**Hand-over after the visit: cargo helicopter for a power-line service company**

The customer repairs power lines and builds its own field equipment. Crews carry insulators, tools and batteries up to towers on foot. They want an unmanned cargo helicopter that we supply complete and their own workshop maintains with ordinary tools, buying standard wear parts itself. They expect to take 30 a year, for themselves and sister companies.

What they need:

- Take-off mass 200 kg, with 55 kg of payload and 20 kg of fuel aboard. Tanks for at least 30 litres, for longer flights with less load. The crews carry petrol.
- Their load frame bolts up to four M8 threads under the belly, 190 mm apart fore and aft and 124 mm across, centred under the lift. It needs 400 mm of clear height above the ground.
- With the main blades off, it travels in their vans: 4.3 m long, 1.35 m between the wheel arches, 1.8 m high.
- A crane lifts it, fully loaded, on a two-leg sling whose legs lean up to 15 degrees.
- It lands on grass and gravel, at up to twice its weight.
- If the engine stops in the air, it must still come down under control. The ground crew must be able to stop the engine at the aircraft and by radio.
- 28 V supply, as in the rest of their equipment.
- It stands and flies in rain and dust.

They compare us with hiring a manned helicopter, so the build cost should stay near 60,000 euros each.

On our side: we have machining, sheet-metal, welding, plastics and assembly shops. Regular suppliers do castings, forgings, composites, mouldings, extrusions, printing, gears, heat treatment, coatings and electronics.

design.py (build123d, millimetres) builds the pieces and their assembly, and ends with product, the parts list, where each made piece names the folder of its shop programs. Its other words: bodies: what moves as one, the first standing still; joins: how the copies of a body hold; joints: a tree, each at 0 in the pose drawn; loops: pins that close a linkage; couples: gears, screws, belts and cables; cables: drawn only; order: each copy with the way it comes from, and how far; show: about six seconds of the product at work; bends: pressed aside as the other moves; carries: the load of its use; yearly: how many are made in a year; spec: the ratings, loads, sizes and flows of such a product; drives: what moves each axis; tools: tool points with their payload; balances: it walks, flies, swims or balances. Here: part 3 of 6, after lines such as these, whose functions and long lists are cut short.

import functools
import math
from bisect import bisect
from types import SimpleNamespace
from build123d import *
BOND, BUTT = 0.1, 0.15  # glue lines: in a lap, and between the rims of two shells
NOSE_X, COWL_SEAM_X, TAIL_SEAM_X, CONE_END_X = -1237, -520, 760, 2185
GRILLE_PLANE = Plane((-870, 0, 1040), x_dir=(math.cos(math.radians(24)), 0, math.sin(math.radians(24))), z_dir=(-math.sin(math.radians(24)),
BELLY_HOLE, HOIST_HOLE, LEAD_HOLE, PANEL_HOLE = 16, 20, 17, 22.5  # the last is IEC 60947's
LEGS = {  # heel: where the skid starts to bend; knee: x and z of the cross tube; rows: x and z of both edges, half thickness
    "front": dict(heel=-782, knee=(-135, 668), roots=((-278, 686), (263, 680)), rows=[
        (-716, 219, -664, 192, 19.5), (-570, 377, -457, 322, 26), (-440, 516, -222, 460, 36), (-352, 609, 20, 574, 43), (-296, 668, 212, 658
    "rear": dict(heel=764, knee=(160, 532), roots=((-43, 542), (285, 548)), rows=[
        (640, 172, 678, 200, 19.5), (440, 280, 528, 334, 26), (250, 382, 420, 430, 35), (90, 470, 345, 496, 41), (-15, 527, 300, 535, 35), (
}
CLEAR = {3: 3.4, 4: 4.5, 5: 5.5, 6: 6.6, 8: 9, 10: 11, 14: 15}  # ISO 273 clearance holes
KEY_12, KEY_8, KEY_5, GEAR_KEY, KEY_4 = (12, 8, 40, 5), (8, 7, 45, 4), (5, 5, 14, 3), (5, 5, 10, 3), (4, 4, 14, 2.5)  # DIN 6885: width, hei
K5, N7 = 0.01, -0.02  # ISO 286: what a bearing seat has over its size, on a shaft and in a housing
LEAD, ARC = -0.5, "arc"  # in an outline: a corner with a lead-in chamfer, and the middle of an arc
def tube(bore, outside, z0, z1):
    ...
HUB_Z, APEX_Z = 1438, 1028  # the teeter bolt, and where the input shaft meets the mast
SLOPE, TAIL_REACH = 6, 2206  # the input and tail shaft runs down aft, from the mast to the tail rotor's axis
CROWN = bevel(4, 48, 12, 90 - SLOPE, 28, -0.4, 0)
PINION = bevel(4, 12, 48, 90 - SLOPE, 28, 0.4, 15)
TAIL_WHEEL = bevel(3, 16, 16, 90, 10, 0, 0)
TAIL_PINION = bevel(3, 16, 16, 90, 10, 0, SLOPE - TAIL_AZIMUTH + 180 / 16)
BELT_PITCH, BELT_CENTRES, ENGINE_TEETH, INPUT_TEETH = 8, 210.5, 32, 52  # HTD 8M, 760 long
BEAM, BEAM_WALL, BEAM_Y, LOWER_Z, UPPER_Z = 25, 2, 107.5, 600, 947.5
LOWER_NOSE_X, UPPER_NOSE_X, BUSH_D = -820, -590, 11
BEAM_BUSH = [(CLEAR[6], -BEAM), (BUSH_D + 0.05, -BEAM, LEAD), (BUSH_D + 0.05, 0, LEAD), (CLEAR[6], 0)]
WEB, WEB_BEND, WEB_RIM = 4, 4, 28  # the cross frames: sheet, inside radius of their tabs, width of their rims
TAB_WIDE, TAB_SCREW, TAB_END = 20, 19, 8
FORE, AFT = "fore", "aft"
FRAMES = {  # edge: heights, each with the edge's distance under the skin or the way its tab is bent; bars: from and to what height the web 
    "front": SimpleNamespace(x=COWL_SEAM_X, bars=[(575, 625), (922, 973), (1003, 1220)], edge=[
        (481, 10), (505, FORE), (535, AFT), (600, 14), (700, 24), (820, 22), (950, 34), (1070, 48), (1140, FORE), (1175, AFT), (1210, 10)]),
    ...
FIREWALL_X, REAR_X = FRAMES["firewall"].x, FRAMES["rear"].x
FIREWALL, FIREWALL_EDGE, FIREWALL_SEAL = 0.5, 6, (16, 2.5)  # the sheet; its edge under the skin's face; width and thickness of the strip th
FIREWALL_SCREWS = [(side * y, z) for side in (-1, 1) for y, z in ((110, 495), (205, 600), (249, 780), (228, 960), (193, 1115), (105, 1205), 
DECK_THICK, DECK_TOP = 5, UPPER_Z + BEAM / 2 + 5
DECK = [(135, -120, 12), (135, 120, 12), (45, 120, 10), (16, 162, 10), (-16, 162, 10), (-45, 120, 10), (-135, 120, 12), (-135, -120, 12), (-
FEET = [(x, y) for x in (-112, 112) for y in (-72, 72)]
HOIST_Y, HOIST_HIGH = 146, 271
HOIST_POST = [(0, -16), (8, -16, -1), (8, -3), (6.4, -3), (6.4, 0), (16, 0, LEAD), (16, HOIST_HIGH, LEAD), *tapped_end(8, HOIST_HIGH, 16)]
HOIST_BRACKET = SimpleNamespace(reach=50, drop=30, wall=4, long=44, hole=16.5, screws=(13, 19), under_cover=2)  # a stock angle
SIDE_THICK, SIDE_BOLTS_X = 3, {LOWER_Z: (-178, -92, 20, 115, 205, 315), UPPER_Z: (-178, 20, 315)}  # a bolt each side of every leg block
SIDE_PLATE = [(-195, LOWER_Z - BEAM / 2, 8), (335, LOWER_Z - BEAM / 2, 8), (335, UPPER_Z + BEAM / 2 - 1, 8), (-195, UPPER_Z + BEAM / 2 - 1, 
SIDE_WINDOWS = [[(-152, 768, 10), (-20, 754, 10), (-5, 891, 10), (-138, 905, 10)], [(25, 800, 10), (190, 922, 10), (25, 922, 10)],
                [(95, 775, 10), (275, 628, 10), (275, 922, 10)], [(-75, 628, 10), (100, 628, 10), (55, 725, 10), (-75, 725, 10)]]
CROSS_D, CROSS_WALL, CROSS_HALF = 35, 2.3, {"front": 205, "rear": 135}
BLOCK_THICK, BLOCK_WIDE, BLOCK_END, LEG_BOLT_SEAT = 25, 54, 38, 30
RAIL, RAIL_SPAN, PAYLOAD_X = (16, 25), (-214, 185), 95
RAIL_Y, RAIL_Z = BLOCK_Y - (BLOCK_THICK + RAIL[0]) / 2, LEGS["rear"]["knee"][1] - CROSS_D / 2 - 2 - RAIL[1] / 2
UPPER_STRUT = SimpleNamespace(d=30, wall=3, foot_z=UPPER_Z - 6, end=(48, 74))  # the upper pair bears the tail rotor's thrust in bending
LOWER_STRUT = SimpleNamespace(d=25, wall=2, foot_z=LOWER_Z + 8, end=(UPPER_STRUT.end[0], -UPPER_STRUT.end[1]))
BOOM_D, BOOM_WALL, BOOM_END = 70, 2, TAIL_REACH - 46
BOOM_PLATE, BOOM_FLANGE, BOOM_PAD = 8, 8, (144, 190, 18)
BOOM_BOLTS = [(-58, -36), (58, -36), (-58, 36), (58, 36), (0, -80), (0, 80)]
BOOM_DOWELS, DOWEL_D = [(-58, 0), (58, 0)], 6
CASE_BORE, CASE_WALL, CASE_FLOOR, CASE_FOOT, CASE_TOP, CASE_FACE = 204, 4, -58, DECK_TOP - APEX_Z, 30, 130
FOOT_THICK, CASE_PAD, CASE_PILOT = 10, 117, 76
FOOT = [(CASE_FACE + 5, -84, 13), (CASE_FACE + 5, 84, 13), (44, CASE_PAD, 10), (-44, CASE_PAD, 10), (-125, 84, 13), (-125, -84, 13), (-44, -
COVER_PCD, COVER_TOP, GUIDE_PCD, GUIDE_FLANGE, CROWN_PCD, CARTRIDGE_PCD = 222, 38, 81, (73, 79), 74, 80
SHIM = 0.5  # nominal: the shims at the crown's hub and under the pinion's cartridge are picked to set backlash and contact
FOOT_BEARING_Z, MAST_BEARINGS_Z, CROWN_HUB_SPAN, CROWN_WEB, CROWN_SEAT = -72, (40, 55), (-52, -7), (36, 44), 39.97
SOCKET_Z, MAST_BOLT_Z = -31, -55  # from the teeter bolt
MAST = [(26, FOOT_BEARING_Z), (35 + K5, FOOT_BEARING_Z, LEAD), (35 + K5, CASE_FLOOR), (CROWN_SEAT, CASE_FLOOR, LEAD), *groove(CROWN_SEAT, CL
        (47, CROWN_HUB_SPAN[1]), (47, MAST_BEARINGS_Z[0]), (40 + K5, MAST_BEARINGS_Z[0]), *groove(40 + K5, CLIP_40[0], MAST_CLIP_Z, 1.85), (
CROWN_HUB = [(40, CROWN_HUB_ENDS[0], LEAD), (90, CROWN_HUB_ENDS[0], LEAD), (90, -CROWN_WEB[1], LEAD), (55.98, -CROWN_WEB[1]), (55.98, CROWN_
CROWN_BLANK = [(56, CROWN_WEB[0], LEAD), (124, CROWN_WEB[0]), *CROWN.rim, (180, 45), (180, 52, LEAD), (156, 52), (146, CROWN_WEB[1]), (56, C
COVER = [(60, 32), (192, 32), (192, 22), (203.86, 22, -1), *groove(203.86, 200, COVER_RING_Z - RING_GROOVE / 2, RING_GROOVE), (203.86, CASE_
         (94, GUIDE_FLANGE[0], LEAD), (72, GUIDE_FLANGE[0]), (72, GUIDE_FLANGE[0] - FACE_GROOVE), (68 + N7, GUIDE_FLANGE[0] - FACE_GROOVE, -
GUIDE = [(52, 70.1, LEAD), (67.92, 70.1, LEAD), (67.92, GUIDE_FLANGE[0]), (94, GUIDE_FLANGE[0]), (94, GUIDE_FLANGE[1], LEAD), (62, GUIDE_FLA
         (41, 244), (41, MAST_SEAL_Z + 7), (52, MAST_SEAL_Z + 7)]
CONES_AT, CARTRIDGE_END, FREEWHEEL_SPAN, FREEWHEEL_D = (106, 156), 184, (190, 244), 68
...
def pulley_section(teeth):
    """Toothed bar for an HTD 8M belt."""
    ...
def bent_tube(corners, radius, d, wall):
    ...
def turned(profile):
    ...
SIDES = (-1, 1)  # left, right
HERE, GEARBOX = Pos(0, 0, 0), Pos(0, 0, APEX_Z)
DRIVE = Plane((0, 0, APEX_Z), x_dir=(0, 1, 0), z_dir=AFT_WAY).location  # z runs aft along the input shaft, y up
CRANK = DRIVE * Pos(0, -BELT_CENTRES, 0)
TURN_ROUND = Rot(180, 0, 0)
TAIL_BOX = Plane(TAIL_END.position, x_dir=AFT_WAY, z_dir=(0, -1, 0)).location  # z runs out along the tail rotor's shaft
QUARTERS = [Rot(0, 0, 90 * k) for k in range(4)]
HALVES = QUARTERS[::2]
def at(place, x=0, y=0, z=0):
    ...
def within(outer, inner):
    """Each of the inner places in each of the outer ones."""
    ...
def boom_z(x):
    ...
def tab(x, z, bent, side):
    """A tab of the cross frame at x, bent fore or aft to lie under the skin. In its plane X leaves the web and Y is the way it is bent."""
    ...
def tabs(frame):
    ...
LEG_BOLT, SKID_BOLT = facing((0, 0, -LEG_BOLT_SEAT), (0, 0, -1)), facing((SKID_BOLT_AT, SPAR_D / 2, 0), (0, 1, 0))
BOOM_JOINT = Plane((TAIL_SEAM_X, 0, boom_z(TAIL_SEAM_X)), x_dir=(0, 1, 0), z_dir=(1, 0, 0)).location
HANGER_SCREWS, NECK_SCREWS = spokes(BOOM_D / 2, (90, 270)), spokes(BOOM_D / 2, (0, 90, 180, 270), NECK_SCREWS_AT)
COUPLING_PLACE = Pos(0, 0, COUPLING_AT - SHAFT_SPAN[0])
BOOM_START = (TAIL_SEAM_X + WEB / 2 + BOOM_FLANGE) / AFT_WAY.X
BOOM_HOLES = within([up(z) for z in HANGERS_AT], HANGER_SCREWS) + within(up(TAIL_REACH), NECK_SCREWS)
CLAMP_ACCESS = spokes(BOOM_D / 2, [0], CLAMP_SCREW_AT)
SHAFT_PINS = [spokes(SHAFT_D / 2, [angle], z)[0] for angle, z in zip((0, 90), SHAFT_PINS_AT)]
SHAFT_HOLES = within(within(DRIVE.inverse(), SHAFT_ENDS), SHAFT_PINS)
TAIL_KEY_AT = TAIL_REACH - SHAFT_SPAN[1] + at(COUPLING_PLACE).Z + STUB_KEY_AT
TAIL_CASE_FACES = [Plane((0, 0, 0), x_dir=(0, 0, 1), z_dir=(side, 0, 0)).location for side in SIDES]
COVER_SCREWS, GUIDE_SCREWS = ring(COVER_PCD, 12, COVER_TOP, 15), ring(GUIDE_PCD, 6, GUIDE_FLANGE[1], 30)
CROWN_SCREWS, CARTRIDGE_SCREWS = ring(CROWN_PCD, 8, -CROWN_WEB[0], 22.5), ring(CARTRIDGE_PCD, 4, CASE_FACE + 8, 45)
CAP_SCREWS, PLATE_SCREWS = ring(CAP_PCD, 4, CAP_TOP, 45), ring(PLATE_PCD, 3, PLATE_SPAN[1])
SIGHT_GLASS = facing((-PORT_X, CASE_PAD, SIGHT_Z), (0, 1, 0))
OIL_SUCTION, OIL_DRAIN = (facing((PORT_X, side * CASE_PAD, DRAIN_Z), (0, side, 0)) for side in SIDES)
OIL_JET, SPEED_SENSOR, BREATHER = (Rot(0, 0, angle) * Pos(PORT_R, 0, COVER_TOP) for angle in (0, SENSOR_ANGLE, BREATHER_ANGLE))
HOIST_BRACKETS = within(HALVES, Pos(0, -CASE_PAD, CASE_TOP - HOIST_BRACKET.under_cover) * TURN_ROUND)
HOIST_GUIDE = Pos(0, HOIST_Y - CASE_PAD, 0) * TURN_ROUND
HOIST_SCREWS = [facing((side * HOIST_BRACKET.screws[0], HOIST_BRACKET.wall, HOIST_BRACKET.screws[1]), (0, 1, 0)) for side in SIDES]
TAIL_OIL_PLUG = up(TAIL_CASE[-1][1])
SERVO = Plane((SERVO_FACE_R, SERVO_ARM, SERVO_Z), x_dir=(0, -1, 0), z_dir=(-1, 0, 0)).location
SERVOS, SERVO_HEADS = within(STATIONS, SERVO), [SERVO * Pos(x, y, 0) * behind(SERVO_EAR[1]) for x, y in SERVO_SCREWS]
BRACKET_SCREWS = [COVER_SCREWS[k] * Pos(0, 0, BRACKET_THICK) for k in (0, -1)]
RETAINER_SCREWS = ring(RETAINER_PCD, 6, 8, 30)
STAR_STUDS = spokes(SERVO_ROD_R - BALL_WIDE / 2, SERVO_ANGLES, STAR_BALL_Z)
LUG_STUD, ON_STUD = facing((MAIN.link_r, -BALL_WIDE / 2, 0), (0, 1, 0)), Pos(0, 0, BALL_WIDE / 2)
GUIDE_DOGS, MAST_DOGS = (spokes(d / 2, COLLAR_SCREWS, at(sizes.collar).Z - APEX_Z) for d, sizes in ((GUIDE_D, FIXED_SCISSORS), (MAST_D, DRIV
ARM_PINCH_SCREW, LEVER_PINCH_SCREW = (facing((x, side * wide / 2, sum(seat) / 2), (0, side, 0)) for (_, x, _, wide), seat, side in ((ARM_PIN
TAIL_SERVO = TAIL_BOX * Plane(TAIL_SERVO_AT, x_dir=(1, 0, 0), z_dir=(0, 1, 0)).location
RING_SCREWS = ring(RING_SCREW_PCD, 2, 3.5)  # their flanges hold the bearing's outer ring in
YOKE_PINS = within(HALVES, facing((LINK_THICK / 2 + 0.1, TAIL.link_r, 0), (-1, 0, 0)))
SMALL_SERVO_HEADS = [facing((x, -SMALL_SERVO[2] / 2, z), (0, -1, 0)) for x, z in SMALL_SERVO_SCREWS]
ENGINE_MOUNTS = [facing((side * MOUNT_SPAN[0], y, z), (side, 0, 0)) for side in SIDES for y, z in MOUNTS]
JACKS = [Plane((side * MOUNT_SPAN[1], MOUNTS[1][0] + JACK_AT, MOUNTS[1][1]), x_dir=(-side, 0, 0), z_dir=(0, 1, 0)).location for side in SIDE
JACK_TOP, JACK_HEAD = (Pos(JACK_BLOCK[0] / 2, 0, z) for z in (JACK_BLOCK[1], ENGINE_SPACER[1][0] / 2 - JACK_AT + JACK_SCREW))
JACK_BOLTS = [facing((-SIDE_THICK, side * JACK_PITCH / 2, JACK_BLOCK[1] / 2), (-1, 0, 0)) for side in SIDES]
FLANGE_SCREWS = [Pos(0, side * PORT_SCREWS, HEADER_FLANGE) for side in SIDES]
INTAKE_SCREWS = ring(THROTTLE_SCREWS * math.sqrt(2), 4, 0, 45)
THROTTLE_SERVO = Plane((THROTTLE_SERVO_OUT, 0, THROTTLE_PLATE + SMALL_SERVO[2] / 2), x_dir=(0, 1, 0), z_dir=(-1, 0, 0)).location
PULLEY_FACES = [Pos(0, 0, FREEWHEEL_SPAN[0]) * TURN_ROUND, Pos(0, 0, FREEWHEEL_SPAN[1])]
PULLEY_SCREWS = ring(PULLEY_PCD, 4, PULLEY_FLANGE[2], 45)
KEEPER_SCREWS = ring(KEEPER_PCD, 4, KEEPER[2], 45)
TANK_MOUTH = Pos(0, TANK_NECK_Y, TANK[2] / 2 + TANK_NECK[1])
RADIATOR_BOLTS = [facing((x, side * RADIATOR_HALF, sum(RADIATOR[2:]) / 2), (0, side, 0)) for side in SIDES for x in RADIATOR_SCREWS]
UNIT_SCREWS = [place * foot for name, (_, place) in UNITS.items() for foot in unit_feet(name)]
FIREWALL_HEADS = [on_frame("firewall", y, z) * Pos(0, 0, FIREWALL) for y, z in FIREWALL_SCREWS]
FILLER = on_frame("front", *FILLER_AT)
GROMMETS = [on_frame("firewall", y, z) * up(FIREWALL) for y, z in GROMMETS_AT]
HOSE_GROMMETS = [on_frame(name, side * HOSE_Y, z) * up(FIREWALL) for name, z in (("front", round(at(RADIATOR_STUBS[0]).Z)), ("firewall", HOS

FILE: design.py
def leg_block(name):
    """Ties a cross tube to a lower beam; the leg bolt comes from below and ends in its thread."""
    beam = LOWER_Z - LEGS[name]["knee"][1]
    bottom, top = (beam - BEAM / 2, BLOCK_END) if beam < 0 else (RAIL_Z - RAIL[1] / 2 - LEGS[name]["knee"][1], beam + BEAM / 2)
    with BuildPart() as block:
        pad(span(-BLOCK_WIDE / 2, BLOCK_WIDE / 2, bottom, top, 14), -BLOCK_THICK / 2, BLOCK_THICK / 2, Plane.XZ)
        drill([facing((0, BLOCK_THICK / 2, 0), (0, 1, 0))], CROSS_D + 0.2, BLOCK_THICK)
        drill([LEG_BOLT], CLEAR[8], LEG_BOLT_SEAT)
        drill([Pos(0, 0, BLOCK_END)], 8, BLOCK_END)
        drill([Pos(0, 0, -LEG_BOLT_SEAT)], 15, -bottom)
        if beam > 0:
            drill([Pos(0, 0, top)], 15, top - BLOCK_END)
    return block.part


def make_front_leg_block():
    return leg_block("front")


def make_rear_leg_block():
    return leg_block("rear")


# ---------------------------------------------------------------- airframe


def beam_holes(z):
    return [facing((x, BEAM / 2, 0), (0, 1, 0)) for x in SIDE_BOLTS_X[z]] + [Pos(x, 0, BEAM / 2) for x in ISOLATORS_X if z == LOWER_Z]


def beam(nose_x, z):
    with BuildPart() as piece:
        with BuildSketch(Plane.YZ.offset(nose_x)):
            RectangleRounded(BEAM, BEAM, BEAM_WALL)
            Rectangle(BEAM - 2 * BEAM_WALL, BEAM - 2 * BEAM_WALL, mode=Mode.SUBTRACT)
        extrude(amount=REAR_X - WEB / 2 - nose_x)
        drill(beam_holes(z), BUSH_D, BEAM)
    return piece.part


def make_lower_beam():
    return beam(LOWER_NOSE_X, LOWER_Z)


def make_upper_beam():
    return beam(UPPER_NOSE_X, UPPER_Z)


def make_beam_bush():
    """Keeps a bolt from crushing the beam."""
    return turned(BEAM_BUSH)


def frame_edge(frame, deeper):
    """The corners (y, z) of a cross frame's rim, or of the window that lies deeper inside it."""
    corners = []
    for z, how in frame.edge:
        if how in (FORE, AFT) and not deeper:
            corners += sorted((at(tab(frame.x, z, how, -1).plane.location, z=side * TAB_WIDE / 2) for side in SIDES), key=lambda p: p.Z)
        else:
            corners.append(on_hull(frame.x, z, deeper + (10 if how in (FORE, AFT) else how)).origin)
    return [(p.Y, p.Z) for p in corners] + [(-p.Y, p.Z) for p in corners[::-1]]


def frame_ways(frame, room):
    """The holes for the beams, rails, cables and hoses that pass a cross frame."""
    with BuildSketch() as ways:
        with Locations(*((side * BEAM_Y, z) for side in SIDES for z in (LOWER_Z, UPPER_Z))):
            RectangleRounded(BEAM + room, BEAM + room, 1.5)
        if frame.x == FIREWALL_X:
            with Locations(*((side * RAIL_Y, RAIL_Z) for side in SIDES)):
                Rectangle(RAIL[0] + room, RAIL[1] + room)
        for places, d in ((GROMMETS, GROMMET[1]), (HOSE_GROMMETS, HOSE_GROMMET[1]), ([FILLER], PANEL_HOLE)):
            for spot in (spot for spot in map(at, places) if abs(spot.X - frame.x) < WEB):
                with Locations((spot.Y, spot.Z)):
                    Circle(d / 2)
    return ways.faces()


def frame_web(name):
    """The flat web of a cross frame, with its windows and the ways for beams, rails and boom."""
    frame = FRAMES[name]
    with BuildSketch() as windows:
        add(outline(frame_edge(frame, WEB_RIM)))
        for z0, z1 in frame.bars:
            add(span(-300, 300, z0, z1), mode=Mode.SUBTRACT)
        fillet(windows.vertices(), 3)
    with BuildSketch() as web:
        add(outline(frame_edge(frame, 0)))
        add(windows.sketch, mode=Mode.SUBTRACT)
        if frame.x < REAR_X:
            add(frame_ways(frame, 0.3), mode=Mode.SUBTRACT)
        if frame.x == REAR_X:
            with Locations((0, boom_z(frame.x))):
                Circle(COUPLING_D / 2 + 4, mode=Mode.SUBTRACT)  # lets the tail shaft's coupling pass
        if frame.x == TAIL_SEAM_X:
            with Locations((0, boom_z(frame.x))), Locations(*BOOM_BOLTS, *BOOM_DOWELS):
                Circle(CLEAR[8] / 2, mode=Mode.SUBTRACT)
        if frame.x > REAR_X:
            with Locations((0, boom_z(frame.x))):
                SlotOverall(BOOM_D + 1.1, BOOM_D + 0.3, rotation=90, mode=Mode.SUBTRACT)
    return web.face()


def frame_screws(frame):
    return [t.screw for t in tabs(frame)] + [screw for screw in UNIT_SCREWS + FIREWALL_HEADS if abs(at(screw).X - frame.x) < 6]


def cross_frame(name):
    frame = FRAMES[name]
    with BuildPart() as piece:
        pad(frame_web(name), frame.x - WEB / 2, frame.x + WEB / 2, Plane.YZ)
        for t in tabs(frame):
            turn, long = math.radians(t.angle), t.reach + TAB_END
            bends = [[(r * math.sin(a), -r * math.cos(a), how) for a, how in ((0, 0), (turn / 2, ARC), (turn, 0))] for r in (WEB_BEND, WEB_BEND + WEB)]
            inner, outer = ([*bend, (bend[2][0] + long * math.cos(turn), bend[2][1] + long * math.sin(turn))] for bend in bends)
            pad(outline(inner + outer[::-1]), -TAB_WIDE / 2, TAB_WIDE / 2, t.plane)
        drill(frame_screws(frame), 4, 9)
    return piece.part


def make_front_frame():
    return cross_frame("front")


def make_firewall_frame():
    return cross_frame("firewall")


def make_rear_frame():
    return cross_frame("rear")


def make_boom_frame():
    return cross_frame("boom")


def make_middle_former():
    return cross_frame("middle")


def make_tail_former():
    return cross_frame("tail")


def firewall_section(inset):
    return Face(Wire([Edge.make_spline([Vector(p.Y, p.Z) for p in (touching(station(FIREWALL_X - WEB), v, inset).origin for v in spread(0, 2, 49)[1:])], periodic=True)]))


def make_firewall():
    """It closes the whole section between the tanks and the engine."""
    with BuildPart() as wall:
        with BuildSketch():
            add(firewall_section(FIREWALL_EDGE))
            add(frame_ways(FRAMES["firewall"], 1), mode=Mode.SUBTRACT)
            with Locations(*FIREWALL_SCREWS, *((p.Y, p.Z) for p in map(at, UNIT_SCREWS) if abs(p.X - FIREWALL_X) < 6)):
                Circle(CLEAR[4] / 2, mode=Mode.SUBTRACT)
        extrude(amount=FIREWALL)
    return wall.part


def make_deck():
    with BuildPart() as deck:
        with BuildSketch():
            add(outline(DECK))
            Circle(CASE_PILOT / 2 + 0.2, mode=Mode.SUBTRACT)
            with Locations((-85, 0), (85, 0)):
                SlotOverall(110, 56, rotation=90, mode=Mode.SUBTRACT)
            with Locations(*FEET, (0, -HOIST_Y), (0, HOIST_Y)):
                Circle(CLEAR[8] / 2, mode=Mode.SUBTRACT)
        extrude(amount=DECK_THICK)
    return deck.part


def make_hoist_post():
    return turned(HOIST_POST)


def make_hoist_bracket():
    """Props a hoist post against the gearbox case, which takes the sling's side pull off the deck's ear."""
    reach, drop, wall = HOIST_BRACKET.reach, HOIST_BRACKET.drop, HOIST_BRACKET.wall
    with BuildPart() as bracket:
        with BuildSketch(Plane.YZ):
            add(outline([(0, 0), (reach, 0), (reach, wall), (wall, wall), (wall, drop), (0, drop)]))
        extrude(amount=HOIST_BRACKET.long / 2, both=True)
        drill([HOIST_GUIDE], HOIST_BRACKET.hole, wall)
        drill(HOIST_SCREWS, CLEAR[5], wall)
    return bracket.part

def make_side_plate():
    """Carries the engine, and closes the engine bay as a shear panel."""
    with BuildPart() as plate:
        with BuildSketch():
            add(outline(SIDE_PLATE))
            add([outline(window) for window in SIDE_WINDOWS], mode=Mode.SUBTRACT)
            with Locations(LEGS["front"]["knee"]):
                Circle(CROSS_D / 2 + 2, mode=Mode.SUBTRACT)
            with Locations(*((x, z) for z, row in SIDE_BOLTS_X.items() for x in row)):
                Circle(CLEAR[6] / 2, mode=Mode.SUBTRACT)
            for places, d in (([ENGINE_MOUNTS[0]], CLEAR[8]), (within(JACKS[0], JACK_BOLTS), CLEAR[6])):
                with Locations(*((p.X, p.Z) for p in map(at, within(CRANK, places)))):
                    Circle(d / 2, mode=Mode.SUBTRACT)
            with Locations(*((p.X, p.Z) for p in [at(CRANK, 0, y, z) for y, z in (MOUNTS[1], (PORT[1], STAY_AT))])):
                SlotCenterToCenter(5, CLEAR[8], rotation=90 - SLOPE, mode=Mode.SUBTRACT)  # the engine's pulley end is jacked down to tension the belt
        extrude(amount=SIDE_THICK)
    return plate.part


def make_payload_rail():
    with BuildPart() as rail:
        with BuildSketch(Plane.YZ.offset(RAIL_SPAN[0])):
            Rectangle(*RAIL)
        extrude(amount=RAIL_SPAN[1] - RAIL_SPAN[0])
        drill([Pos(side * PAYLOAD_X, 0, RAIL[1] / 2) for side in SIDES], 8, RAIL[1])
    return rail.part


def strut_line(sizes, side):
    """A strut from a beam's end to the boom plate: its place, its length and the mitre of both ends."""
    start = Vector(REAR_X + WEB / 2, side * (BEAM_Y + (BEAM - sizes.d) / 2), sizes.foot_z)
    run = at(BOOM_JOINT, side * sizes.end[0], sizes.end[1], -WEB / 2 - BOOM_PLATE) - start
    along = run.normalized()
    return Plane(start, x_dir=along * along.X - Vector(1, 0, 0), z_dir=along).location, run.length, math.degrees(math.acos(along.X))


def strut(sizes):
    _, long, mitre = strut_line(sizes, 1)
    with BuildPart() as piece:
        revolve(section(tube(sizes.d - 2 * sizes.wall, sizes.d, -sizes.d, long + sizes.d)))
        split(bisect_by=Plane(Rot(0, -mitre, 0)))
        split(bisect_by=Plane(Pos(0, 0, long) * Rot(0, -mitre, 0)), keep=Keep.BOTTOM)
    return piece.part


def make_upper_strut():
    return strut(UPPER_STRUT)


def make_lower_strut():
    return strut(LOWER_STRUT)


def boom_pad(thick, dowel_hole):
    with BuildPart() as plate:
        with BuildSketch():
            RectangleRounded(*BOOM_PAD)
            Circle(BOOM_D / 2 - BOOM_WALL - 2, mode=Mode.SUBTRACT)
            with Locations(*BOOM_BOLTS):
                Circle(CLEAR[8] / 2, mode=Mode.SUBTRACT)
            with Locations(*BOOM_DOWELS):
                Circle(dowel_hole / 2, mode=Mode.SUBTRACT)  # reamed after welding, with the boom lined up on the pinion's axis
        extrude(amount=thick)
    return plate.part


def make_boom_plate():
    return boom_pad(BOOM_PLATE, DOWEL_D + N7)


def make_boom_flange():
    return boom_pad(BOOM_FLANGE, DOWEL_D)


def make_boom_tube():
    with BuildPart() as boom:
        revolve(section(tube(BOOM_D - 2 * BOOM_WALL, BOOM_D, BOOM_START - 10, BOOM_END)))
        split(bisect_by=Plane(Pos(0, 0, BOOM_START) * Rot(-SLOPE, 0, 0)))
        drill(BOOM_HOLES, CLEAR[5], 5)
        drill(CLAMP_ACCESS, CLAMP_HOLE, 5)  # for the key that tightens the rear coupling
    return boom.part


# ---------------------------------------------------------------- main gearbox


def case_wall():
    with BuildSketch() as wall:
        Circle(CASE_BORE / 2 + CASE_WALL)
        with PolarLocations(COVER_PCD / 2, len(COVER_SCREWS), 15):
            Circle(8)
        add(span(-38, 38, -CASE_PAD, CASE_PAD, 3))
        add(span(0, CASE_FACE + 5, -44, 44))
        fillet(hollows(wall.sketch_local), 11)
    return wall.face()


def make_gearbox_case():
    with BuildPart() as case:
        pad(case_wall(), CASE_FOOT, CASE_TOP)
        pad(outline(FOOT), CASE_FOOT, CASE_FOOT + FOOT_THICK)
        boss([Pos(0, 0, FOOT_BEARING_Z - 6)], CASE_PILOT, 16)
        drill([Pos(0, 0, CASE_TOP)], CASE_BORE, CASE_TOP - CASE_FLOOR)
        drill([Pos(0, 0, CASE_FLOOR)], 62 + N7, 14.5)  # seat of a 6007 bearing
        chamfer(case.edges().filter_by(GeomType.CIRCLE).filter_by(lambda e: abs(2 * e.radius - CASE_BORE) < 0.01).sort_by(Axis.Z)[-1], 1)
        input_axis = GEARBOX.inverse() * DRIVE
        pad(span(-150, 150, -80, 80), CASE_FACE, CASE_FACE + 30, Plane(input_axis), Mode.SUBTRACT)
        drill([input_axis * Pos(0, 0, CASE_FACE)], 62, 38)
        with Locations(input_axis * Pos(0, 0, CASE_FACE)):
            Cone(31, 33, 2, mode=Mode.SUBTRACT)  # lead-in for the O-ring
        tap(within(input_axis, CARTRIDGE_SCREWS), 8, 14, 8)
        tap(COVER_SCREWS, 6, 14, COVER_TOP - CASE_TOP)
        drill([Pos(x, y, CASE_FOOT + FOOT_THICK) for x, y in FEET], CLEAR[8], FOOT_THICK)
        drill([SIGHT_GLASS], 16, 21)
        drill([OIL_SUCTION, OIL_DRAIN], 12, 21)
        tap(within(HOIST_BRACKETS, HOIST_SCREWS), 5, 9.5, HOIST_BRACKET.wall)
    return case.part


def make_gearbox_cover():
    with BuildPart() as cover:
        revolve(section(COVER))
        drill(COVER_SCREWS, CLEAR[6], COVER_TOP - CASE_TOP)
        tap(GUIDE_SCREWS, 6, 12, GUIDE_FLANGE[1] - GUIDE_FLANGE[0])
        drill([OIL_JET, SPEED_SENSOR, BREATHER], 12, 7)  # the cooled oil comes back over the mesh
    return cover.part


def make_swash_guide():
    """Holds the mast bearings down against the lift, carries the mast seal, and guides the swashplate's ball."""
    with BuildPart() as guide:
        revolve(section(GUIDE))
        drill(GUIDE_SCREWS, CLEAR[6], 8)
        drill(GUIDE_DOGS, DOG_D, DOG_LONG)
    return guide.part


def make_mast():
    with BuildPart() as mast:
        revolve(section(MAST))
        key_seat(40, KEY_12, sum(CROWN_HUB_SPAN) / 2)
        drill(spokes(20, [0], HUB_Z + MAST_BOLT_Z - APEX_Z), 10.1, 40)
        drill(MAST_DOGS, DOG_D, DOG_LONG + 0.5)  # they clock the scissors' collar to the hub bolt
    return mast.part


def make_crown_hub():
    with BuildPart() as hub:
        revolve(section(CROWN_HUB))
        keyway(40, KEY_12, *CROWN_HUB_SPAN)
        drill(CROWN_SCREWS, 8, 20)
    return hub.part


def make_crown_gear():
    with BuildPart() as gear:
        revolve(section(CROWN_BLANK))
        cut_teeth(CROWN)
        drill(within(TURN_ROUND, CROWN_SCREWS), CLEAR[8], 10)
    return gear.part


def make_pinion_shaft():
    with BuildPart() as pinion:
        revolve(section(PINION_BLANK))
        cut_teeth(PINION)
        key_seat(25, KEY_8, sum(FREEWHEEL_SPAN) / 2)
        key_seat(15, KEY_5, COUPLING_AT + STUB_KEY_AT)
    return pinion.part


def make_pinion_cartridge():
    with BuildPart() as cartridge:
        revolve(section(CARTRIDGE))
        drill(CARTRIDGE_SCREWS, CLEAR[8], 8)
    return cartridge.part


def make_cartridge_shim():
    with BuildPart() as shim:
        revolve(section(tube(62.5, 96, 0, SHIM)))
        drill(ring(CARTRIDGE_PCD, 4, SHIM, 45), CLEAR[8], SHIM)
    return shim.part


def make_cone_spacer():
    """Lapped to length at assembly, it sets the preload of the pinion's bearings."""
    return turned(CONE_SPACER)


def make_seal_sleeve():
    return turned(SEAL_SLEEVE)


def input_pulley_section():
    with BuildSketch() as bar:
        add(pulley_section(INPUT_TEETH))
        with PolarLocations(48, 8, 22.5):
            Circle(9, mode=Mode.SUBTRACT)
    return bar.face()


INPUT_PULLEY_BORE = [(FREEWHEEL_D + 1, INPUT_PULLEY_SPAN[1]), (FREEWHEEL_SEAT, INPUT_PULLEY_SPAN[1] - 0.5), (FREEWHEEL_SEAT, FREEWHEEL_SPAN[0]), (60, FREEWHEEL_SPAN[0]), (60, INPUT_PULLEY_SPAN[0])]
ENGINE_PULLEY_BORE = [(41, FREEWHEEL_SPAN[1]), (40, FREEWHEEL_SPAN[1] - 0.5), (40, FREEWHEEL_SPAN[0] + 0.5), (41, FREEWHEEL_SPAN[0])]


def make_input_pulley():
    with BuildPart() as pulley:
        pad(input_pulley_section(), *INPUT_PULLEY_SPAN)
        revolve(section([*INPUT_PULLEY_BORE, *((0, z) for z in INPUT_PULLEY_SPAN)]), mode=Mode.SUBTRACT)
        keyway(FREEWHEEL_D, KEY_8, *INPUT_PULLEY_SPAN)
        tap(within(PULLEY_FACES[1], KEEPER_SCREWS), 5, 12, KEEPER[2])
    return pulley.part


def make_pulley_keeper():
    """With the pulley's lip at the other end, it shuts the freewheel's outer race in."""
    with BuildPart() as keeper:
        revolve(section(tube(*KEEPER[:2], 0, KEEPER[2])))
        drill(KEEPER_SCREWS, CLEAR[5], KEEPER[2])
    return keeper.part


def make_engine_pulley():
    with BuildPart() as pulley:
        pad(pulley_section(ENGINE_TEETH), *FREEWHEEL_SPAN)
        revolve(section([*ENGINE_PULLEY_BORE, *((0, z) for z in FREEWHEEL_SPAN)]), mode=Mode.SUBTRACT)
        keyway(40, KEY_12, *FREEWHEEL_SPAN)
        tap(within(PULLEY_FACES, PULLEY_SCREWS), 4, 8, PULLEY_FLANGE[2])
    return pulley.part


def make_pulley_flange():
    with BuildPart() as flange:
        revolve(section(tube(*PULLEY_FLANGE[:2], 0, PULLEY_FLANGE[2])))
        drill(PULLEY_SCREWS, CLEAR[4], PULLEY_FLANGE[2])
    return flange.part


# ---------------------------------------------------------------- tail drive


def make_tail_shaft():
    with BuildPart() as shaft:
        revolve(section(tube(SHAFT_D - 2 * SHAFT_WALL, SHAFT_D, *SHAFT_SPAN)))
        drill(SHAFT_HOLES, 4, SHAFT_D)
    return shaft.part


def make_shaft_end():
    with BuildPart() as end:
        revolve(section(SHAFT_END))
        key_seat(15, KEY_5, at(COUPLING_PLACE).Z + COUPLING_LONG - STUB_KEY_AT)
        drill(SHAFT_PINS, 4, SHAFT_D)
    return end.part


def make_pin_sleeve():
    """Bonded over both cross pins, it keeps them in."""
    return turned(PIN_SLEEVE)


def make_hanger_sleeve():
    return turned(HANGER_SLEEVE)


def make_hanger():
    """A setting rod through all three holds them clocked and spaced while they go down the boom."""
    with BuildPart() as hanger:
        revolve(section(HANGER))
        tap(HANGER_SCREWS, 5, 11.5)
        drill([Pos(SETTING_ROD_R, 0, 7)], SETTING_ROD, 14)
    return hanger.part


def make_tail_case():
    """Filled with gear oil up to the plug in its back, and closed with flange sealant; its spigot plugs into the boom tube."""
    with BuildPart() as case:
        revolve(section(TAIL_CASE))
        Box(2 * TAIL_FLAT, 120, 200, mode=Mode.INTERSECT)
        drill([TAIL_CASE_FACES[0] * Pos(0, 0, TAIL_FLAT)], TAIL_BORE, 2 * TAIL_FLAT)
        tap(within(TAIL_CASE_FACES, CAP_SCREWS), 4, 7, CAP_TOP - TAIL_FLAT)
        drill(NECK_SCREWS, CLEAR[5], 8)
        drill([TAIL_OIL_PLUG], 12, 25)
    return case.part


def make_tail_neck():
    with BuildPart() as neck:
        revolve(section(NECK))
        tap(within(TURN_ROUND, NECK_SCREWS), 5, 17.5)
    return neck.part


def make_tail_input_gear():
    with BuildPart() as gear:
        revolve(section(TAIL_WHEEL_BLANK))
        cut_teeth(TAIL_WHEEL)
        key_seat(15, KEY_5, TAIL_KEY_AT)
    return gear.part


def make_tail_output_gear():
    with BuildPart() as gear:
        revolve(section(TAIL_PINION_BLANK))
        cut_teeth(TAIL_PINION)
        keyway(15, GEAR_KEY, *TAIL_PINION_SPAN)
    return gear.part


def make_tail_output_shaft():
    with BuildPart() as shaft:
        revolve(section(OUTPUT_SHAFT))
        key_seat(15, GEAR_KEY, -sum(TAIL_PINION_SPAN) / 2)
        key_seat(12, KEY_4, TAIL_OUT)
    return shaft.part


def make_closed_cap():
    with BuildPart() as cap:
        revolve(section(CLOSED_CAP))
        drill(CAP_SCREWS, CLEAR[4], CAP_TOP - TAIL_FLAT)
    return cap.part


def make_open_cap():
    with BuildPart() as cap:
        revolve(section(OPEN_CAP))
        drill(CAP_SCREWS, CLEAR[4], CAP_TOP - TAIL_FLAT)
        drill([Pos(0, -GUIDE_PIN_R, CAP_TOP)], 5, CAP_TOP - TAIL_FLAT)
        tap(PLATE_SCREWS, 4, 8.5, PLATE_SPAN[1] - PLATE_SPAN[0])
    return cap.part


def make_tail_servo_plate():
    with BuildPart() as plate:
        pad(outline([(-85, -21, 4), (-30, -21, 6), (-8, -40, 6), (8, -40, 6), (28, -14, 14), (28, 25, 20), (-85, 25, 4)]), *PLATE_SPAN)
        drill([Pos(0, 0, PLATE_SPAN[1])], 26, 5)
        drill([Pos(0, -GUIDE_PIN_R, PLATE_SPAN[1])], 5.3, 5)
        drill(within(TAIL_BOX.inverse() * TAIL_SERVO, SMALL_SERVO_HEADS), 3, 30)
        with Locations(*PLATE_SCREWS):
            CounterSinkHole(CLEAR[4] / 2, 4.5, counter_sink_angle=90)
    return plate.part


def lever_outline(long, pinch):
    m, x, _, wide = pinch
    return outline([(x - m - 1, -wide / 2, 1), (long, -wide / 2, wide / 2), (long, wide / 2, wide / 2), (x - m - 1, wide / 2, 1)])


def clamp_lever(long, square, seat, pinch, head):
    """A lever whose slit heel a screw draws tight on a servo's square."""
    m, x, slit, wide = pinch
    with BuildPart() as lever:
        with BuildSketch(Plane.XY.offset(seat[0])):
            add(lever_outline(long, pinch))
            Rectangle(square, square, mode=Mode.SUBTRACT)
            add(span(2 * x, 0, -slit / 2, slit / 2), mode=Mode.SUBTRACT)
        extrude(amount=seat[1] - seat[0])
        drill([head], CLEAR[m], wide / 2)
        drill([head], m, wide)
    return lever.part


def make_tail_lever():
    with BuildPart() as lever:
        add(clamp_lever(LEVER_LONG, 5, LEVER_SPAN, LEVER_PINCH, LEVER_PINCH_SCREW))
        with BuildSketch(), Locations((LEVER_SLOT[0], 0)):
            SlotCenterToCenter(*LEVER_SLOT[1:])
        extrude(amount=LEVER_SPAN[1], mode=Mode.SUBTRACT)
    return lever.part


def make_pitch_ring():
    """Doesn't turn: its eye runs on the guide pin, and the lever works the pin on its top."""
    with BuildPart() as piece:
        with BuildSketch() as plan:
            Circle(20)
            add(outline([(-6, -GUIDE_PIN_R - 6, 6), (6, -GUIDE_PIN_R - 6, 6), (6, 26), (-6, 26)]))
            add(span(-25, 25, -6, 6, 2))
            fillet(hollows(plan.sketch_local), 4.5)
        extrude(amount=5, both=True)
        drill([Pos(0, 0, 5)], 32 + N7, 8.5)  # seat of a 6804 bearing
        drill([Pos(0, 0, 5)], 27, 10)
        drill(RING_SCREWS, RING_SCREW_SEAT, 1.5, -1.5)
        drill(RING_SCREWS, 3, 8.5)
        drill([Pos(0, -GUIDE_PIN_R, 5)], 5.2, 10)
        drill([facing((0, 26, 0), (0, 1, 0))], 5, 12)
    return piece.part


def make_pitch_slider():
    return turned(SLIDER)


def make_pitch_yoke():
    with BuildPart() as yoke:
        with BuildSketch() as plan:
            Circle(13)
            add([half * span(LINK_THICK / 2 + 0.1, 10, 0, TAIL.link_r + 4.5) for half in HALVES])
            fillet(hollows(plan.sketch_local), 5.5)
        extrude(amount=4, both=True)
        boss([Pos(0, 0, 0)], 23.5, YOKE_AT - RING_AT - 3.5)
        drill([Pos(0, 0, YOKE_AT - RING_AT)], 19, 30)
        drill(YOKE_PINS, 4, 9)
    return yoke.part


def flat_link(long, wide, thick, holes):
    with BuildPart() as piece:
        pad(span(-wide / 2, long + wide / 2, -wide / 2, wide / 2, wide / 2), 0, thick)
        drill([Pos(0, 0, thick), Pos(long, 0, thick)], holes, thick)
    return piece.part


def make_tail_pitch_link():
    return flat_link(TAIL_LINK, 11, LINK_THICK, 5)


# ---------------------------------------------------------------- swashplate


def make_servo_bracket():
    with BuildPart() as bracket:
        heel = SERVO_FACE_R - BRACKET_THICK
        angle = [(0, 0), (BRACKET_FOOT, 0), (BRACKET_FOOT, BRACKET_THICK), (BRACKET_THICK, BRACKET_THICK), (BRACKET_THICK, BRACKET_HIGH), (0, BRACKET_HIGH)]
        pad(Pos(heel, COVER_TOP) * outline(angle), -BRACKET_SHIFT - BRACKET_WIDE / 2, BRACKET_WIDE / 2 - BRACKET_SHIFT, Plane.XZ)
        pad(span(-9, 9, -9, 45, 9), 0, BRACKET_THICK, Plane(SERVO), Mode.SUBTRACT)  # the servo drops in with its arm on
        drill(SERVO_HEADS, 5, BRACKET_THICK, SERVO_EAR[1])
        drill(BRACKET_SCREWS, CLEAR[6], BRACKET_THICK)
    return bracket.part


def make_servo_arm():
    with BuildPart() as arm:
        add(clamp_lever(ARM_LONG, 9, ARM_SPAN, ARM_PINCH, ARM_PINCH_SCREW))
        drill([Pos(SERVO_ARM, 0, ARM_SPAN[1])], 6, ARM_SPAN[1])
    return arm.part


def make_swash_ball():
    return turned(SWASH_BALL)


def lug_outline():
    return span(20, LUG[0], -BALL_WIDE / 2 - LUG[1], -BALL_WIDE / 2)


def make_fixed_ring():
    with BuildPart() as piece:
        revolve(section(FIXED_RING))
        with BuildSketch() as star:
            Circle(45)
            add([Rot(0, 0, angle) * span(20, SERVO_ROD_R - BALL_WIDE / 2, -8, 8) for angle in SERVO_ANGLES] + [lug_outline()])
            fillet(hollows(star.sketch_local), 7)
        extrude(amount=40, both=True, mode=Mode.INTERSECT)
        tap(STAR_STUDS, 6, 13)
        drill([Pos(0, 0, STAR_BALL_Z) * LUG_STUD], 6, LUG[1])
        tap(RETAINER_SCREWS, 3, 9, 8)
    return piece.part


def make_ball_retainer():
    """The upper half of the ball's seat; it also clamps the bearing's inner ring."""
    with BuildPart() as piece:
        revolve(section(RETAINER))
        drill(RETAINER_SCREWS, CLEAR[3], 8)
    return piece.part


def make_rotating_ring():
    """Two lugs take the pitch links, one the scissors, and the fourth balances it."""
    with BuildPart() as piece:
        revolve(section(TURNING_RING))
        with BuildSketch() as star:
            Circle(55)
            add([quarter * lug_outline() for quarter in QUARTERS])
            fillet([v for v in hollows(star.sketch_local) if min(abs(v.X), abs(v.Y)) > BALL_WIDE], 7)
            fillet(hollows(star.sketch_local), 3.2)
        extrude(amount=20, both=True, mode=Mode.INTERSECT)
        drill(within(QUARTERS, LUG_STUD), 6, LUG[1])
    return piece.part


def scissor_collar(bore):
    with BuildPart() as collar:
        with BuildSketch() as plan:
            Circle(COLLAR_D / 2)
            add(span(0, SCISSOR_R + 8, -KNUCKLE / 2, KNUCKLE / 2))
            fillet(hollows(plan.sketch_local), 3.2)
            Circle(bore / 2, mode=Mode.SUBTRACT)
        extrude(amount=COLLAR_THICK / 2, both=True)
        drill([facing((SCISSOR_R, KNUCKLE / 2, 0), (0, 1, 0))], 6, KNUCKLE)
        drill(spokes(COLLAR_D / 2, COLLAR_SCREWS), 6, 12)
    return collar.part


def make_guide_collar():
    return scissor_collar(46)


def make_mast_collar():
    return scissor_collar(38)


def make_scissor_arm():
    return flat_link(SCISSOR_LINK, 15, SCISSOR_THICK, 8)

def make_scissor_stud():
    with BuildPart() as stud:
        revolve(section(SCISSOR_STUD))
        Box(KNUCKLE, 30, 100, mode=Mode.INTERSECT)
        drill(spokes(KNUCKLE / 2, [0]), 6, KNUCKLE)
    return stud.part


def make_servo_rod():
    return turned(SERVO_ROD)


def make_pitch_rod():
    return turned(PITCH_ROD)


# ---------------------------------------------------------------- rotors


def hub_slot():
    """The spindle's way through the hub, along the blades' axis."""
    wide, high, radius = HUB_SLOT
    return span(-wide / 2, wide / 2, -high / 2, high / 2, radius)


def make_main_hub():
    """A flanged bush in each cheek carries the teeter pin, and takes the torque as a couple."""
    long, wide = HUB_BLOCK
    with BuildPart() as hub:
        revolve(section(HUB))
        Box(long, wide, 200, mode=Mode.INTERSECT)
        for half in HALVES:
            pad(half * span(HUB_NECK / 2, long, -wide, wide), -80, MAST_BOLT_Z + 11, mode=Mode.SUBTRACT)
        pad(hub_slot(), -long / 2, long / 2, Plane.YZ, Mode.SUBTRACT)
        drill(spokes(long / 2, (0, 180)), DAMPER_SEAT, long / 2 - DAMPER_SPAN[0])
        drill(spokes(wide / 2, [90]), TEETER_BUSH[3][0], wide)
        drill(spokes(HUB_NECK / 2, [0], MAST_BOLT_Z), 10.1, HUB_NECK)
    return hub.part


def make_spindle():
    """Its flats run between the flanges of the teeter bushes."""
    with BuildPart() as spindle:
        revolve(section(SPINDLE))
        Box(SPINDLE_FLATS, 60, 400, mode=Mode.INTERSECT)
        drill(spokes(SPINDLE_FLATS / 2, [0]), TEETER_D, SPINDLE_FLATS)
    return spindle.part


def make_teeter_pin():
    return turned(TEETER_PIN)


def make_teeter_damper():
    """Bonded into the hub; its flared bore takes up the spindle gradually."""
    return turned(DAMPER)


def make_tail_hub():
    with BuildPart() as hub:
        revolve(section(TAIL_HUB))
        Box(40, TAIL_HUB_THICK, 200, mode=Mode.INTERSECT)
        drill(spokes(TAIL_HUB_THICK / 2, [90]), 12, TAIL_HUB_THICK)
        keyway(12, KEY_4, -TAIL_HUB_THICK, TAIL_HUB_THICK, Plane.ZX)
    return hub.part


def horn_screws(rotor):
    return [facing((rotor.horn[-1][0], 0, z), (1, 0, 0)) for z in rotor.horn_screws]


def blade_bolt(rotor):
    return facing((0, rotor.flats / 2, rotor.bolt_at), (0, 1, 0))


def blade_grip(rotor):
    (floor, end), half = rotor.horn[0], rotor.horn_thick / 2
    with BuildPart() as grip:
        revolve(section(rotor.grip))
        Box(100, rotor.flats, 500, mode=Mode.INTERSECT)
        pad(span(-50, 50, -rotor.gap / 2, rotor.gap / 2), rotor.slot_from, rotor.fork_end, mode=Mode.SUBTRACT)
        pad(span(-half, half, 0, end + half, half), floor, 50, Plane.YZ, Mode.SUBTRACT)  # the horn's slot, whose flanks bear the pitch link's load
        drill([blade_bolt(rotor)], rotor.bolt + 0.1, rotor.flats)
        tap(horn_screws(rotor), rotor.horn_m, 2 * rotor.horn_m + 0.5, rotor.horn[-1][0] - floor)
    return grip.part


def horn_stud(rotor):
    return facing((rotor.link_r, 0, rotor.horn[3][1]), (0, 0, -1))


def pitch_horn(rotor):
    half = (rotor.horn_thick - HORN_PLAY) / 2
    with BuildPart() as horn:
        pad(outline(rotor.horn), -half, half, Plane.XZ)
        drill(horn_screws(rotor), CLEAR[rotor.horn_m], 12)
        tap([horn_stud(rotor)], *rotor.stud)
    return horn.part


def airfoil(rotor, u):
    """The point of the upper surface that lies u behind the leading edge; the pitch axis is at a quarter of the chord."""
    s = u / rotor.chord
    return Vector(rotor.chord / 4 - u, 5 * AIRFOIL * rotor.chord * (0.2969 * math.sqrt(s) - 0.126 * s - 0.3516 * s**2 + 0.2843 * s**3 - 0.1015 * s**4))


def flank(rotor, u, under=0):
    """A point under the straight flank that runs from the spar to the trailing edge."""
    start, end = airfoil(rotor, rotor.spar - rotor.lap), Vector(-0.75 * rotor.chord, BLADE_SKIN + BOND / 2)
    return start + (end - start) * ((u - rotor.spar + rotor.lap) / (start.X - end.X)) - Vector(0, under)


def blade_section(rotor, tail):
    """The airfoil's nose, closed by the corners in tail and their mirror images."""
    upper = [airfoil(rotor, (rotor.spar - rotor.lap) * s * s) for s in spread(0, 1, 11)]
    below = lambda points: [Vector(p.X, -p.Y) for p in points[::-1]]
    corners = [upper[-1], *tail, *below([upper[-1], *tail])]
    return Wire([smooth(below(upper[1:]) + upper), *(Edge.make_line(a, b) for a, b in zip(corners, corners[1:]))])


def nose_room(rotor):
    """What the nose bar and its tongue take of the section."""
    back, (long, thick) = rotor.chord / 4 - rotor.nose, rotor.tongue
    half = [(rotor.chord / 2, 20), (back, 20), (back, thick / 2), (back - long, thick / 2)]
    return outline(half + [(x, -y) for x, y in half[::-1]])


def solid_section(rotor):
    return Face(blade_section(rotor, [flank(rotor, u, BLADE_SKIN + BOND) for u in (rotor.spar - rotor.lap, rotor.spar)]))


def nose_section(rotor):
    with BuildSketch() as nose:
        add(nose_room(rotor))
        offset(amount=-BOND, kind=Kind.INTERSECTION)
        add(solid_section(rotor), mode=Mode.INTERSECT)
    return nose.face()


def nose_bar(rotor):
    """The bright leading edge: nickel silver, which brings the blade's centre of mass forward to its pitch axis."""
    with BuildPart() as bar:
        pad(nose_section(rotor), rotor.root, rotor.radius - rotor.tip)
    return bar.part


def spar_section(rotor):
    with BuildSketch() as spar:
        add(solid_section(rotor))
        add(nose_room(rotor), mode=Mode.SUBTRACT)
        Rectangle(rotor.cell[0] + CELL_ROOM[0], rotor.cell[1] + CELL_ROOM[1], mode=Mode.SUBTRACT)
    return spar.face()


def blade_spar(rotor):
    with BuildPart() as spar:
        pad(spar_section(rotor), rotor.root, rotor.radius - rotor.tip)
        drill([blade_bolt(rotor)], rotor.bolt + 0.1, rotor.flats)
    return spar.part


def blade_skin(rotor):
    """A flat strip: x runs along the blade, y from the spar to the trailing edge."""
    wide = (flank(rotor, rotor.chord) - flank(rotor, rotor.spar - rotor.lap)).length
    end = rotor.radius - rotor.tip
    with BuildPart() as skin:
        pad(outline([(rotor.skin_from[0], BOND), (end, BOND), (end, wide), (rotor.skin_from[1], wide)]), 0, BLADE_SKIN)
    return skin.part


def skin_places(rotor):
    start, end = flank(rotor, rotor.spar - rotor.lap), flank(rotor, rotor.chord)
    return [Plane((start.X, side * start.Y, 0), x_dir=(0, 0, 1), z_dir=Vector(0, 0, 1).cross(Vector(end.X - start.X, side * (end.Y - start.Y)))).offset(-BLADE_SKIN * (side < 0)).location for side in SIDES]


def core_section(rotor):
    upper = [flank(rotor, u, BLADE_SKIN + BOND / 2) for u in (rotor.spar + BOND, CORE_END * rotor.chord)]
    return outline([(p.X, p.Y) for p in upper] + [(p.X, -p.Y) for p in upper[::-1]])


def core_mitre(rotor):
    """The slant of the root end of skin and core, and where it crosses the pitch axis."""
    slope = (rotor.skin_from[1] - rotor.skin_from[0]) / (rotor.chord - rotor.spar + rotor.lap)
    return math.degrees(math.atan(slope)), rotor.skin_from[0] + slope * flank(rotor, rotor.spar - rotor.lap).X


def blade_core(rotor):
    mitre, start = core_mitre(rotor)
    with BuildPart() as core:
        pad(core_section(rotor), start, rotor.radius - rotor.tip)
        split(bisect_by=Plane(Pos(0, 0, start) * Rot(0, mitre, 0)))
    return core.part


def blade_tip(rotor):
    start = rotor.radius - rotor.tip
    with BuildPart() as tip:
        pad(Face(blade_section(rotor, [flank(rotor, rotor.chord)])), start, rotor.radius)
        if rotor.rake:
            pad(outline([(-10, rotor.radius), (rotor.chord / 4 + 1, rotor.radius - rotor.rake), (rotor.chord / 4 + 1, rotor.radius)]), -20, 20, Plane.XZ, Mode.SUBTRACT)
        with Locations((0, 0, start)):
            Box(*rotor.cell, TIP_TONGUE, align=(Align.CENTER, Align.CENTER, Align.MAX))
    return tip.part


def root_bar(rotor):
    """Bonded into the spar, it spreads the bolt's pull."""
    with BuildPart() as bar:
        with BuildSketch(Plane.XY.offset(rotor.root)):
            Rectangle(*rotor.cell)
        extrude(amount=rotor.bar)
        drill([blade_bolt(rotor)], rotor.bolt + 0.1, rotor.flats)
    return bar.part


def root_pad(rotor):
    """Fills the fork over the airfoil; it lies about the blade bolt."""
    first, last = rotor.chord / 4 - rotor.pad_wide / 2, rotor.chord / 4 + rotor.pad_wide / 2
    seat = [(p.X, p.Y + BOND, ARC if k % 2 else 0) for k, p in enumerate(airfoil(rotor, u) for u in spread(first, last, 5))]
    with BuildPart() as piece:
        pad(outline([*seat, (seat[-1][0], rotor.gap / 2, -1), (seat[0][0], rotor.gap / 2, -1)]), rotor.root - rotor.bolt_at, rotor.bolt_at - rotor.root)
        drill([facing((0, rotor.gap / 2, 0), (0, 1, 0))], rotor.bolt + 0.1, rotor.gap / 2)
    return piece.part


def pad_places(rotor):
    return [Pos(0, 0, rotor.bolt_at) * TURN_ROUND, Pos(0, 0, rotor.bolt_at)]


def make_main_grip():
    return blade_grip(MAIN)


def make_main_pitch_horn():
    return pitch_horn(MAIN)


def make_main_thrust_washer():
    return turned(MAIN.washer)


def make_main_fillet_ring():
    """Bridges the radius at the journal's root, and is the shoulder of the inboard bearing."""
    return turned(MAIN.fillet_ring)


def make_main_backing_ring():
    """Backs the thrust bearing over its whole race."""
    return turned(MAIN.backing)


def make_main_nose_bar():
    return nose_bar(MAIN)


def make_main_blade_spar():
    return blade_spar(MAIN)


def make_main_blade_skin():
    return blade_skin(MAIN)


def make_main_blade_core():
    return blade_core(MAIN)


TRIM_POCKET = Pos(TRIM_WEIGHT_AT, 0, MAIN.radius - MAIN.tip)


def make_main_blade_tip():
    with BuildPart() as tip:
        add(blade_tip(MAIN))
        drill([TRIM_POCKET * TURN_ROUND], TRIM_WEIGHT[0] + 0.3, TRIM_WEIGHT[1])
    return tip.part


def make_trim_weight():
    """Shortened until a pair of blades balances, before the tips are bonded in"""
    return turned(tube(0, TRIM_WEIGHT[0], 0, TRIM_WEIGHT[1]))


def make_main_root_bar():
    return root_bar(MAIN)


def make_main_root_pad():
    return root_pad(MAIN)


def make_tail_grip():
    return blade_grip(TAIL)


def make_tail_pitch_horn():
    return pitch_horn(TAIL)


def make_tail_thrust_washer():
    return turned(TAIL.washer)


def make_tail_fillet_ring():
    return turned(TAIL.fillet_ring)


def make_tail_backing_ring():
    return turned(TAIL.backing)


def make_tail_nose_bar():
    return nose_bar(TAIL)


def make_pitch_weight():
    """One on each end of a tail blade's bolt: they cancel most of the moment that turns a spinning blade flat."""
    return turned(PITCH_WEIGHT)


def make_tail_blade_spar():
    return blade_spar(TAIL)


def make_tail_blade_skin():
    return blade_skin(TAIL)


def make_tail_blade_core():
    return blade_core(TAIL)


def make_tail_blade_tip():
    return blade_tip(TAIL)


def make_tail_root_bar():
    return root_bar(TAIL)


def make_tail_root_pad():
    return root_pad(TAIL)


# ---------------------------------------------------------------- engine bay and nose


HEADER_CORNERS = [Vector(0, 0, 1), Vector(0, 0, HEADER_AT), Vector(SILENCER_OUT - PORT[0] + 5, 0, HEADER_AT)]


def make_engine_spacer():
    """The engine is bolted solid, so that the belt's pull of 1700 N can't draw the pulleys together."""
    return turned(ENGINE_SPACER)


def make_jack_block():
    """Its screw presses the rear engine spacer down: it sets the belt's tension, and holds it as a stop."""
    thick, high, long = JACK_BLOCK
    with BuildPart() as block:
        pad(span(0, thick, -long / 2, long / 2), 0, high)
        drill([JACK_TOP], 8, high)
        drill(JACK_BOLTS, 6, SIDE_THICK + thick)
    return block.part


def make_exhaust_header():
    return bent_tube(HEADER_CORNERS, HEADER_BEND, HEADER_D, HEADER_WALL)


def make_exhaust_flange():
    with BuildPart() as flange:
        pad(span(-26, 26, -PORT_SCREWS - 11, PORT_SCREWS + 11, 18), 0, HEADER_FLANGE)
        drill([Pos(0, 0, HEADER_FLANGE)], HEADER_D + 0.3, HEADER_FLANGE)
        drill(FLANGE_SCREWS, CLEAR[8], HEADER_FLANGE)
    return flange.part


def make_silencer_shell():
    with BuildPart() as shell:
        revolve(section(tube(SILENCER_D - 2 * SILENCER_WALL, SILENCER_D, *SILENCER_SPAN)))
        drill(spokes(SILENCER_D / 2, [180], HEADER_AT), HEADER_D + 0.3, 12)
        drill(spokes(SILENCER_D / 2, [0], TAILPIPE_AT), TAILPIPE_D + 0.3, 12)
    return shell.part


def make_silencer_cap():
    return turned(tube(0, SILENCER_D, 0, SILENCER_WALL))


def make_tailpipe():
    return turned(tube(TAILPIPE_D - 2 * SILENCER_WALL, TAILPIPE_D, *TAILPIPE_SPAN))


def make_silencer_stay():
    return turned(STAY)


def make_throttle_bracket():
    """Clamped between the engine and the throttle body; the servo hangs under its tongue."""
    with BuildPart() as bracket:
        pad(outline([(-32, -34, 6), (THROTTLE_SERVO_OUT + 45, -34, 6), (THROTTLE_SERVO_OUT + 45, 13, 6), (32, 32, 6), (-32, 32, 6)]), 0, THROTTLE_PLATE)
        drill([Pos(0, 0, THROTTLE_PLATE)], THROTTLE_BORE + 2, THROTTLE_PLATE)
        drill(INTAKE_SCREWS, CLEAR[6], THROTTLE_PLATE, -THROTTLE_PLATE)
        drill(within(THROTTLE_SERVO, SMALL_SERVO_HEADS), 3, 30)
    return bracket.part


def make_throttle_coupling():
    with BuildPart() as coupling:
        revolve(section(THROTTLE_COUPLING))
        Box(5, 5, 40, mode=Mode.SUBTRACT)
    return coupling.part


def tank_body(inset):
    """The tank's shape, drafted both ways from its middle, with its neck still closed."""
    long, wide, high = (size - 2 * inset for size in TANK)
    with BuildPart() as body:
        with BuildSketch():
            RectangleRounded(long, wide, TANK_ROUND + 12 - inset)
        extrude(amount=high / 2, taper=1.5)
        fillet(body.edges().group_by(Axis.Z)[-1], TANK_ROUND - inset)
        mirror(about=Plane.XY)
        with BuildSketch(Plane((0, TANK_NECK_Y, high / 2))):
            Circle(TANK_NECK[0] / 2 - inset)
        extrude(amount=TANK_NECK[1], taper=1.5)
        fillet(body.edges(Select.LAST).group_by(Axis.Z)[0], 4 + inset)
    return body.part


def make_fuel_tank():
    with BuildPart() as tank:
        add(tank_body(0))
        add(tank_body(TANK_WALL), mode=Mode.SUBTRACT)
        drill([TANK_MOUTH], TANK_BORE, 2 * TANK_WALL)
    return tank.part


def make_tank_shelf():
    with BuildPart() as shelf:
        with BuildSketch():
            RectangleRounded(TANK[0], 2 * SHELF_HALF, 10)
            with GridLocations(90, 0, 3, 1):
                SlotOverall(70, 55, rotation=90, mode=Mode.SUBTRACT)
        extrude(amount=SHELF)
    return shelf.part


def make_radiator_bracket():
    with BuildPart() as bracket:
        with BuildSketch():
            add(outline(RADIATOR_BRACKET))
            add(outline(BRACKET_WINDOW), mode=Mode.SUBTRACT)
            with Locations(*((p.X, p.Z) for p in (at(GRILLE_PLANE.location * bolt) for bolt in RADIATOR_BOLTS[:2]))):
                Circle(CLEAR[6] / 2, mode=Mode.SUBTRACT)
        extrude(amount=RADIATOR_STAY)
    return bracket.part


def radiator_core(over):
    half = RADIATOR_HALF - 8 + over
    return span(RADIATOR[0] + RADIATOR_TANK - over, RADIATOR[1] - RADIATOR_TANK + over, -half, half, 6 + over)
